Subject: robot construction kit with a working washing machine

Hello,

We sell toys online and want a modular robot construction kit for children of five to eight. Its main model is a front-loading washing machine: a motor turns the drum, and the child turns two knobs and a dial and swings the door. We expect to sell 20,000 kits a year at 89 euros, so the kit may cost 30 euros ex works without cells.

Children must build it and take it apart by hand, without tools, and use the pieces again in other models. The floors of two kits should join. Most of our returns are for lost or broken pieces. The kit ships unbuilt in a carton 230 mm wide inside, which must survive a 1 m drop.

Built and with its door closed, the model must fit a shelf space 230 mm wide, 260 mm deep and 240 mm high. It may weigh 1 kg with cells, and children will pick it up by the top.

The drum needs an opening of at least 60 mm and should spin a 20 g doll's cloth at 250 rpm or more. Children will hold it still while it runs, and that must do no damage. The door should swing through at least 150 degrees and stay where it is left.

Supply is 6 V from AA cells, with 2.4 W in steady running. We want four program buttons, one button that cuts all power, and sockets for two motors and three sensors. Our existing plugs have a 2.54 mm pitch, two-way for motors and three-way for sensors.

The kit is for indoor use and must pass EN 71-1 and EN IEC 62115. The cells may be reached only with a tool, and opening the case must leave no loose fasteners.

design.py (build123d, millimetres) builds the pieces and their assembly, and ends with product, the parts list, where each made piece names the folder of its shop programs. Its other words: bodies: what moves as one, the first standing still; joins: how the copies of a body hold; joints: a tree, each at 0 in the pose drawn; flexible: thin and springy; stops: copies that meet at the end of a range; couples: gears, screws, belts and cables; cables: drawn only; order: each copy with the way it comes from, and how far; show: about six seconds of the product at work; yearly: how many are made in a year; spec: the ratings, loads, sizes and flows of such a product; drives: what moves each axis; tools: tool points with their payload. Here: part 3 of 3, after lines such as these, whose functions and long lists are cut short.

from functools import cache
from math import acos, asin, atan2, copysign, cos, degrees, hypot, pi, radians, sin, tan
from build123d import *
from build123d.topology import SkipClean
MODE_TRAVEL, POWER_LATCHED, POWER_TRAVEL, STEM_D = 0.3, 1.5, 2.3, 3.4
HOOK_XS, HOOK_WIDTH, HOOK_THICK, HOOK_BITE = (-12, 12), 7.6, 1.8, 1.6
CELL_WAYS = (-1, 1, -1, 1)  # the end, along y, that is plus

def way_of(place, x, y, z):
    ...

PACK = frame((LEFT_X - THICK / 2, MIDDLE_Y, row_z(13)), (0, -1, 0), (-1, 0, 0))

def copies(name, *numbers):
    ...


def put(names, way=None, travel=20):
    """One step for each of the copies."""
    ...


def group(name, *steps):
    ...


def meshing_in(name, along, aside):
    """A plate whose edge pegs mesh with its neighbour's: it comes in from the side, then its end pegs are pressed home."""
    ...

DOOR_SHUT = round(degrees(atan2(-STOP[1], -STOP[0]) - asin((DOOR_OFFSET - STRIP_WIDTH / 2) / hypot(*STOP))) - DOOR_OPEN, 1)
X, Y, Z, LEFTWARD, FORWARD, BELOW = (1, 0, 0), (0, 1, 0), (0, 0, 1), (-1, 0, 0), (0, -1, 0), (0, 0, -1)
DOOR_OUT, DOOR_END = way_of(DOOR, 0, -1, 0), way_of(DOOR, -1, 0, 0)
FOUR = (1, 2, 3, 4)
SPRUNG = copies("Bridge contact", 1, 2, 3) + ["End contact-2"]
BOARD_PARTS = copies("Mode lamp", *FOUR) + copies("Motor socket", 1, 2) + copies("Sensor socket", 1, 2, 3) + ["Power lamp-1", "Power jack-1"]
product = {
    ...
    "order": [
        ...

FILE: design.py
        *group("cabinet",
               put("Middle strip-1"), put("Wall plate-1", BELOW), *[meshing_in(name, BELOW, LEFTWARD) for name in copies("Wall plate", 2, 3)],
               put("Long strip-1", FORWARD), put([*copies("Link bar", 4, 5), *copies("Fascia plate", 1, 2)], X), put("Roof plate-1", Z), *[meshing_in(name, BELOW, X) for name in copies("Green block", 1, 2)],
               group("right wall",
                     put("Middle strip-2"), put("Wall plate-4", BELOW), *[meshing_in(name, BELOW, X) for name in copies("Wall plate", 5, 6)],
                     put("Long strip-2", FORWARD), put("Link bar-1", LEFTWARD), put("Green block-3", X)),
               put("@right wall", X), put("Middle strip-3", FORWARD),
               put("Short shaft-1", FORWARD, 35), put("Bush-1", Y), put("Knob-1", FORWARD),
               put("Short shaft-2", FORWARD, 35), put("Bush-2", Y), put("Knob-2", FORWARD),
               put("Short shaft-3", FORWARD, 35), put("Bush-3", Y), put("Bush-4", FORWARD, 25),
               group("wheel", put("Dial hub-1"), put("Tyre-1", FORWARD)), put(["@wheel", "Bush-5"], FORWARD),
               group("door leaf",
                     put("Door plate-1"), put("Middle strip-4", Z), put("Middle strip-5", BELOW), put("Short strip-1", DOOR_END),
                     put([*copies("Link bar", 2, 3), "Door arm-1"], DOOR_OUT, 10), put(["Short shaft-4", "Spacer-1"], Z, 35), put("Bush-6", BELOW)),
               put("@door leaf", BELOW, 60), put("Bush-7", Z)),
        *put("@cabinet", Z, 200),
        *put(copies("Riser bar", 1, 2), Z),
        *group("controller",
               put("Controller base-1"),
               group("board",
                     put("Main board-1"), put(BOARD_PARTS, Z),
                     *[[{"put": [f"{name} switch-{n}", f"{name} switch stem-{n}"], "from": Z, "travel": 20}, *put(f"{name} button-{n}", Z)] for name, n in [("Power", 1)] + [("Mode", n) for n in FOUR]]),
               put(["@board", "Controller lid-1"], Z, 30), put(copies("Controller screw", *FOUR), BELOW)),
        *put("@controller", Z, 30),
        *group("battery case",
               put("Battery tray-1"), put("Cover insert-1", LEFTWARD),
               group("fused contact", put("End contact-1"), put("Cell fuse-1", BELOW)), put("@fused contact", LEFTWARD, 25),
               *[group(f"sprung contact {n}", put(plate), put(f"Cell spring-{n}", way_of(PACK, 0, way, 0))) + put(f"@sprung contact {n}", LEFTWARD, 25) for n, plate, way in zip(FOUR, SPRUNG, CELL_WAYS)],
               put(["Strain relief-1", "Lead cover-1", *copies("Lead cover screw", 1, 2), *copies("Cell", *FOUR)], LEFTWARD, 25),
               group("cover", put("Battery cover-1"), put("Screw retainer-1", X)),
               [{"put": ["@cover"], "path": [[0, 0, -HOOK_BITE - 0.3], [-25, 0, 0]]}], put("Cover screw-1", LEFTWARD)),
        *put("@battery case", LEFTWARD), *put("Power plug-1", Y), *put("Motor plug-1", Z),
    ],
    "show": [
        {"move": {"door": 70}, "seconds": 0.9}, {"move": {"door": DOOR_SHUT}, "seconds": 1.1},
        {"move": {"dial": 200, "left knob": -120, "right knob": 150}, "seconds": 0.8},
        {"move": {"power": POWER_TRAVEL}, "seconds": 0.2}, {"move": {"power": POWER_LATCHED, "mode 1": MODE_TRAVEL}, "light": True, "seconds": 0.2},
        {"move": {"drum": 1080, "mode 1": 0}, "seconds": 1.6, "steady": True}, {"move": {"drum": 360}, "seconds": 1.1, "steady": True},
        {"move": {"power": POWER_TRAVEL}, "seconds": 0.2}, {"move": {"door": 0, "power": 0}, "seconds": 0.6},
    ],
    "spec": {"grams": 800, "volts": 6, "watts": 2.4},
}
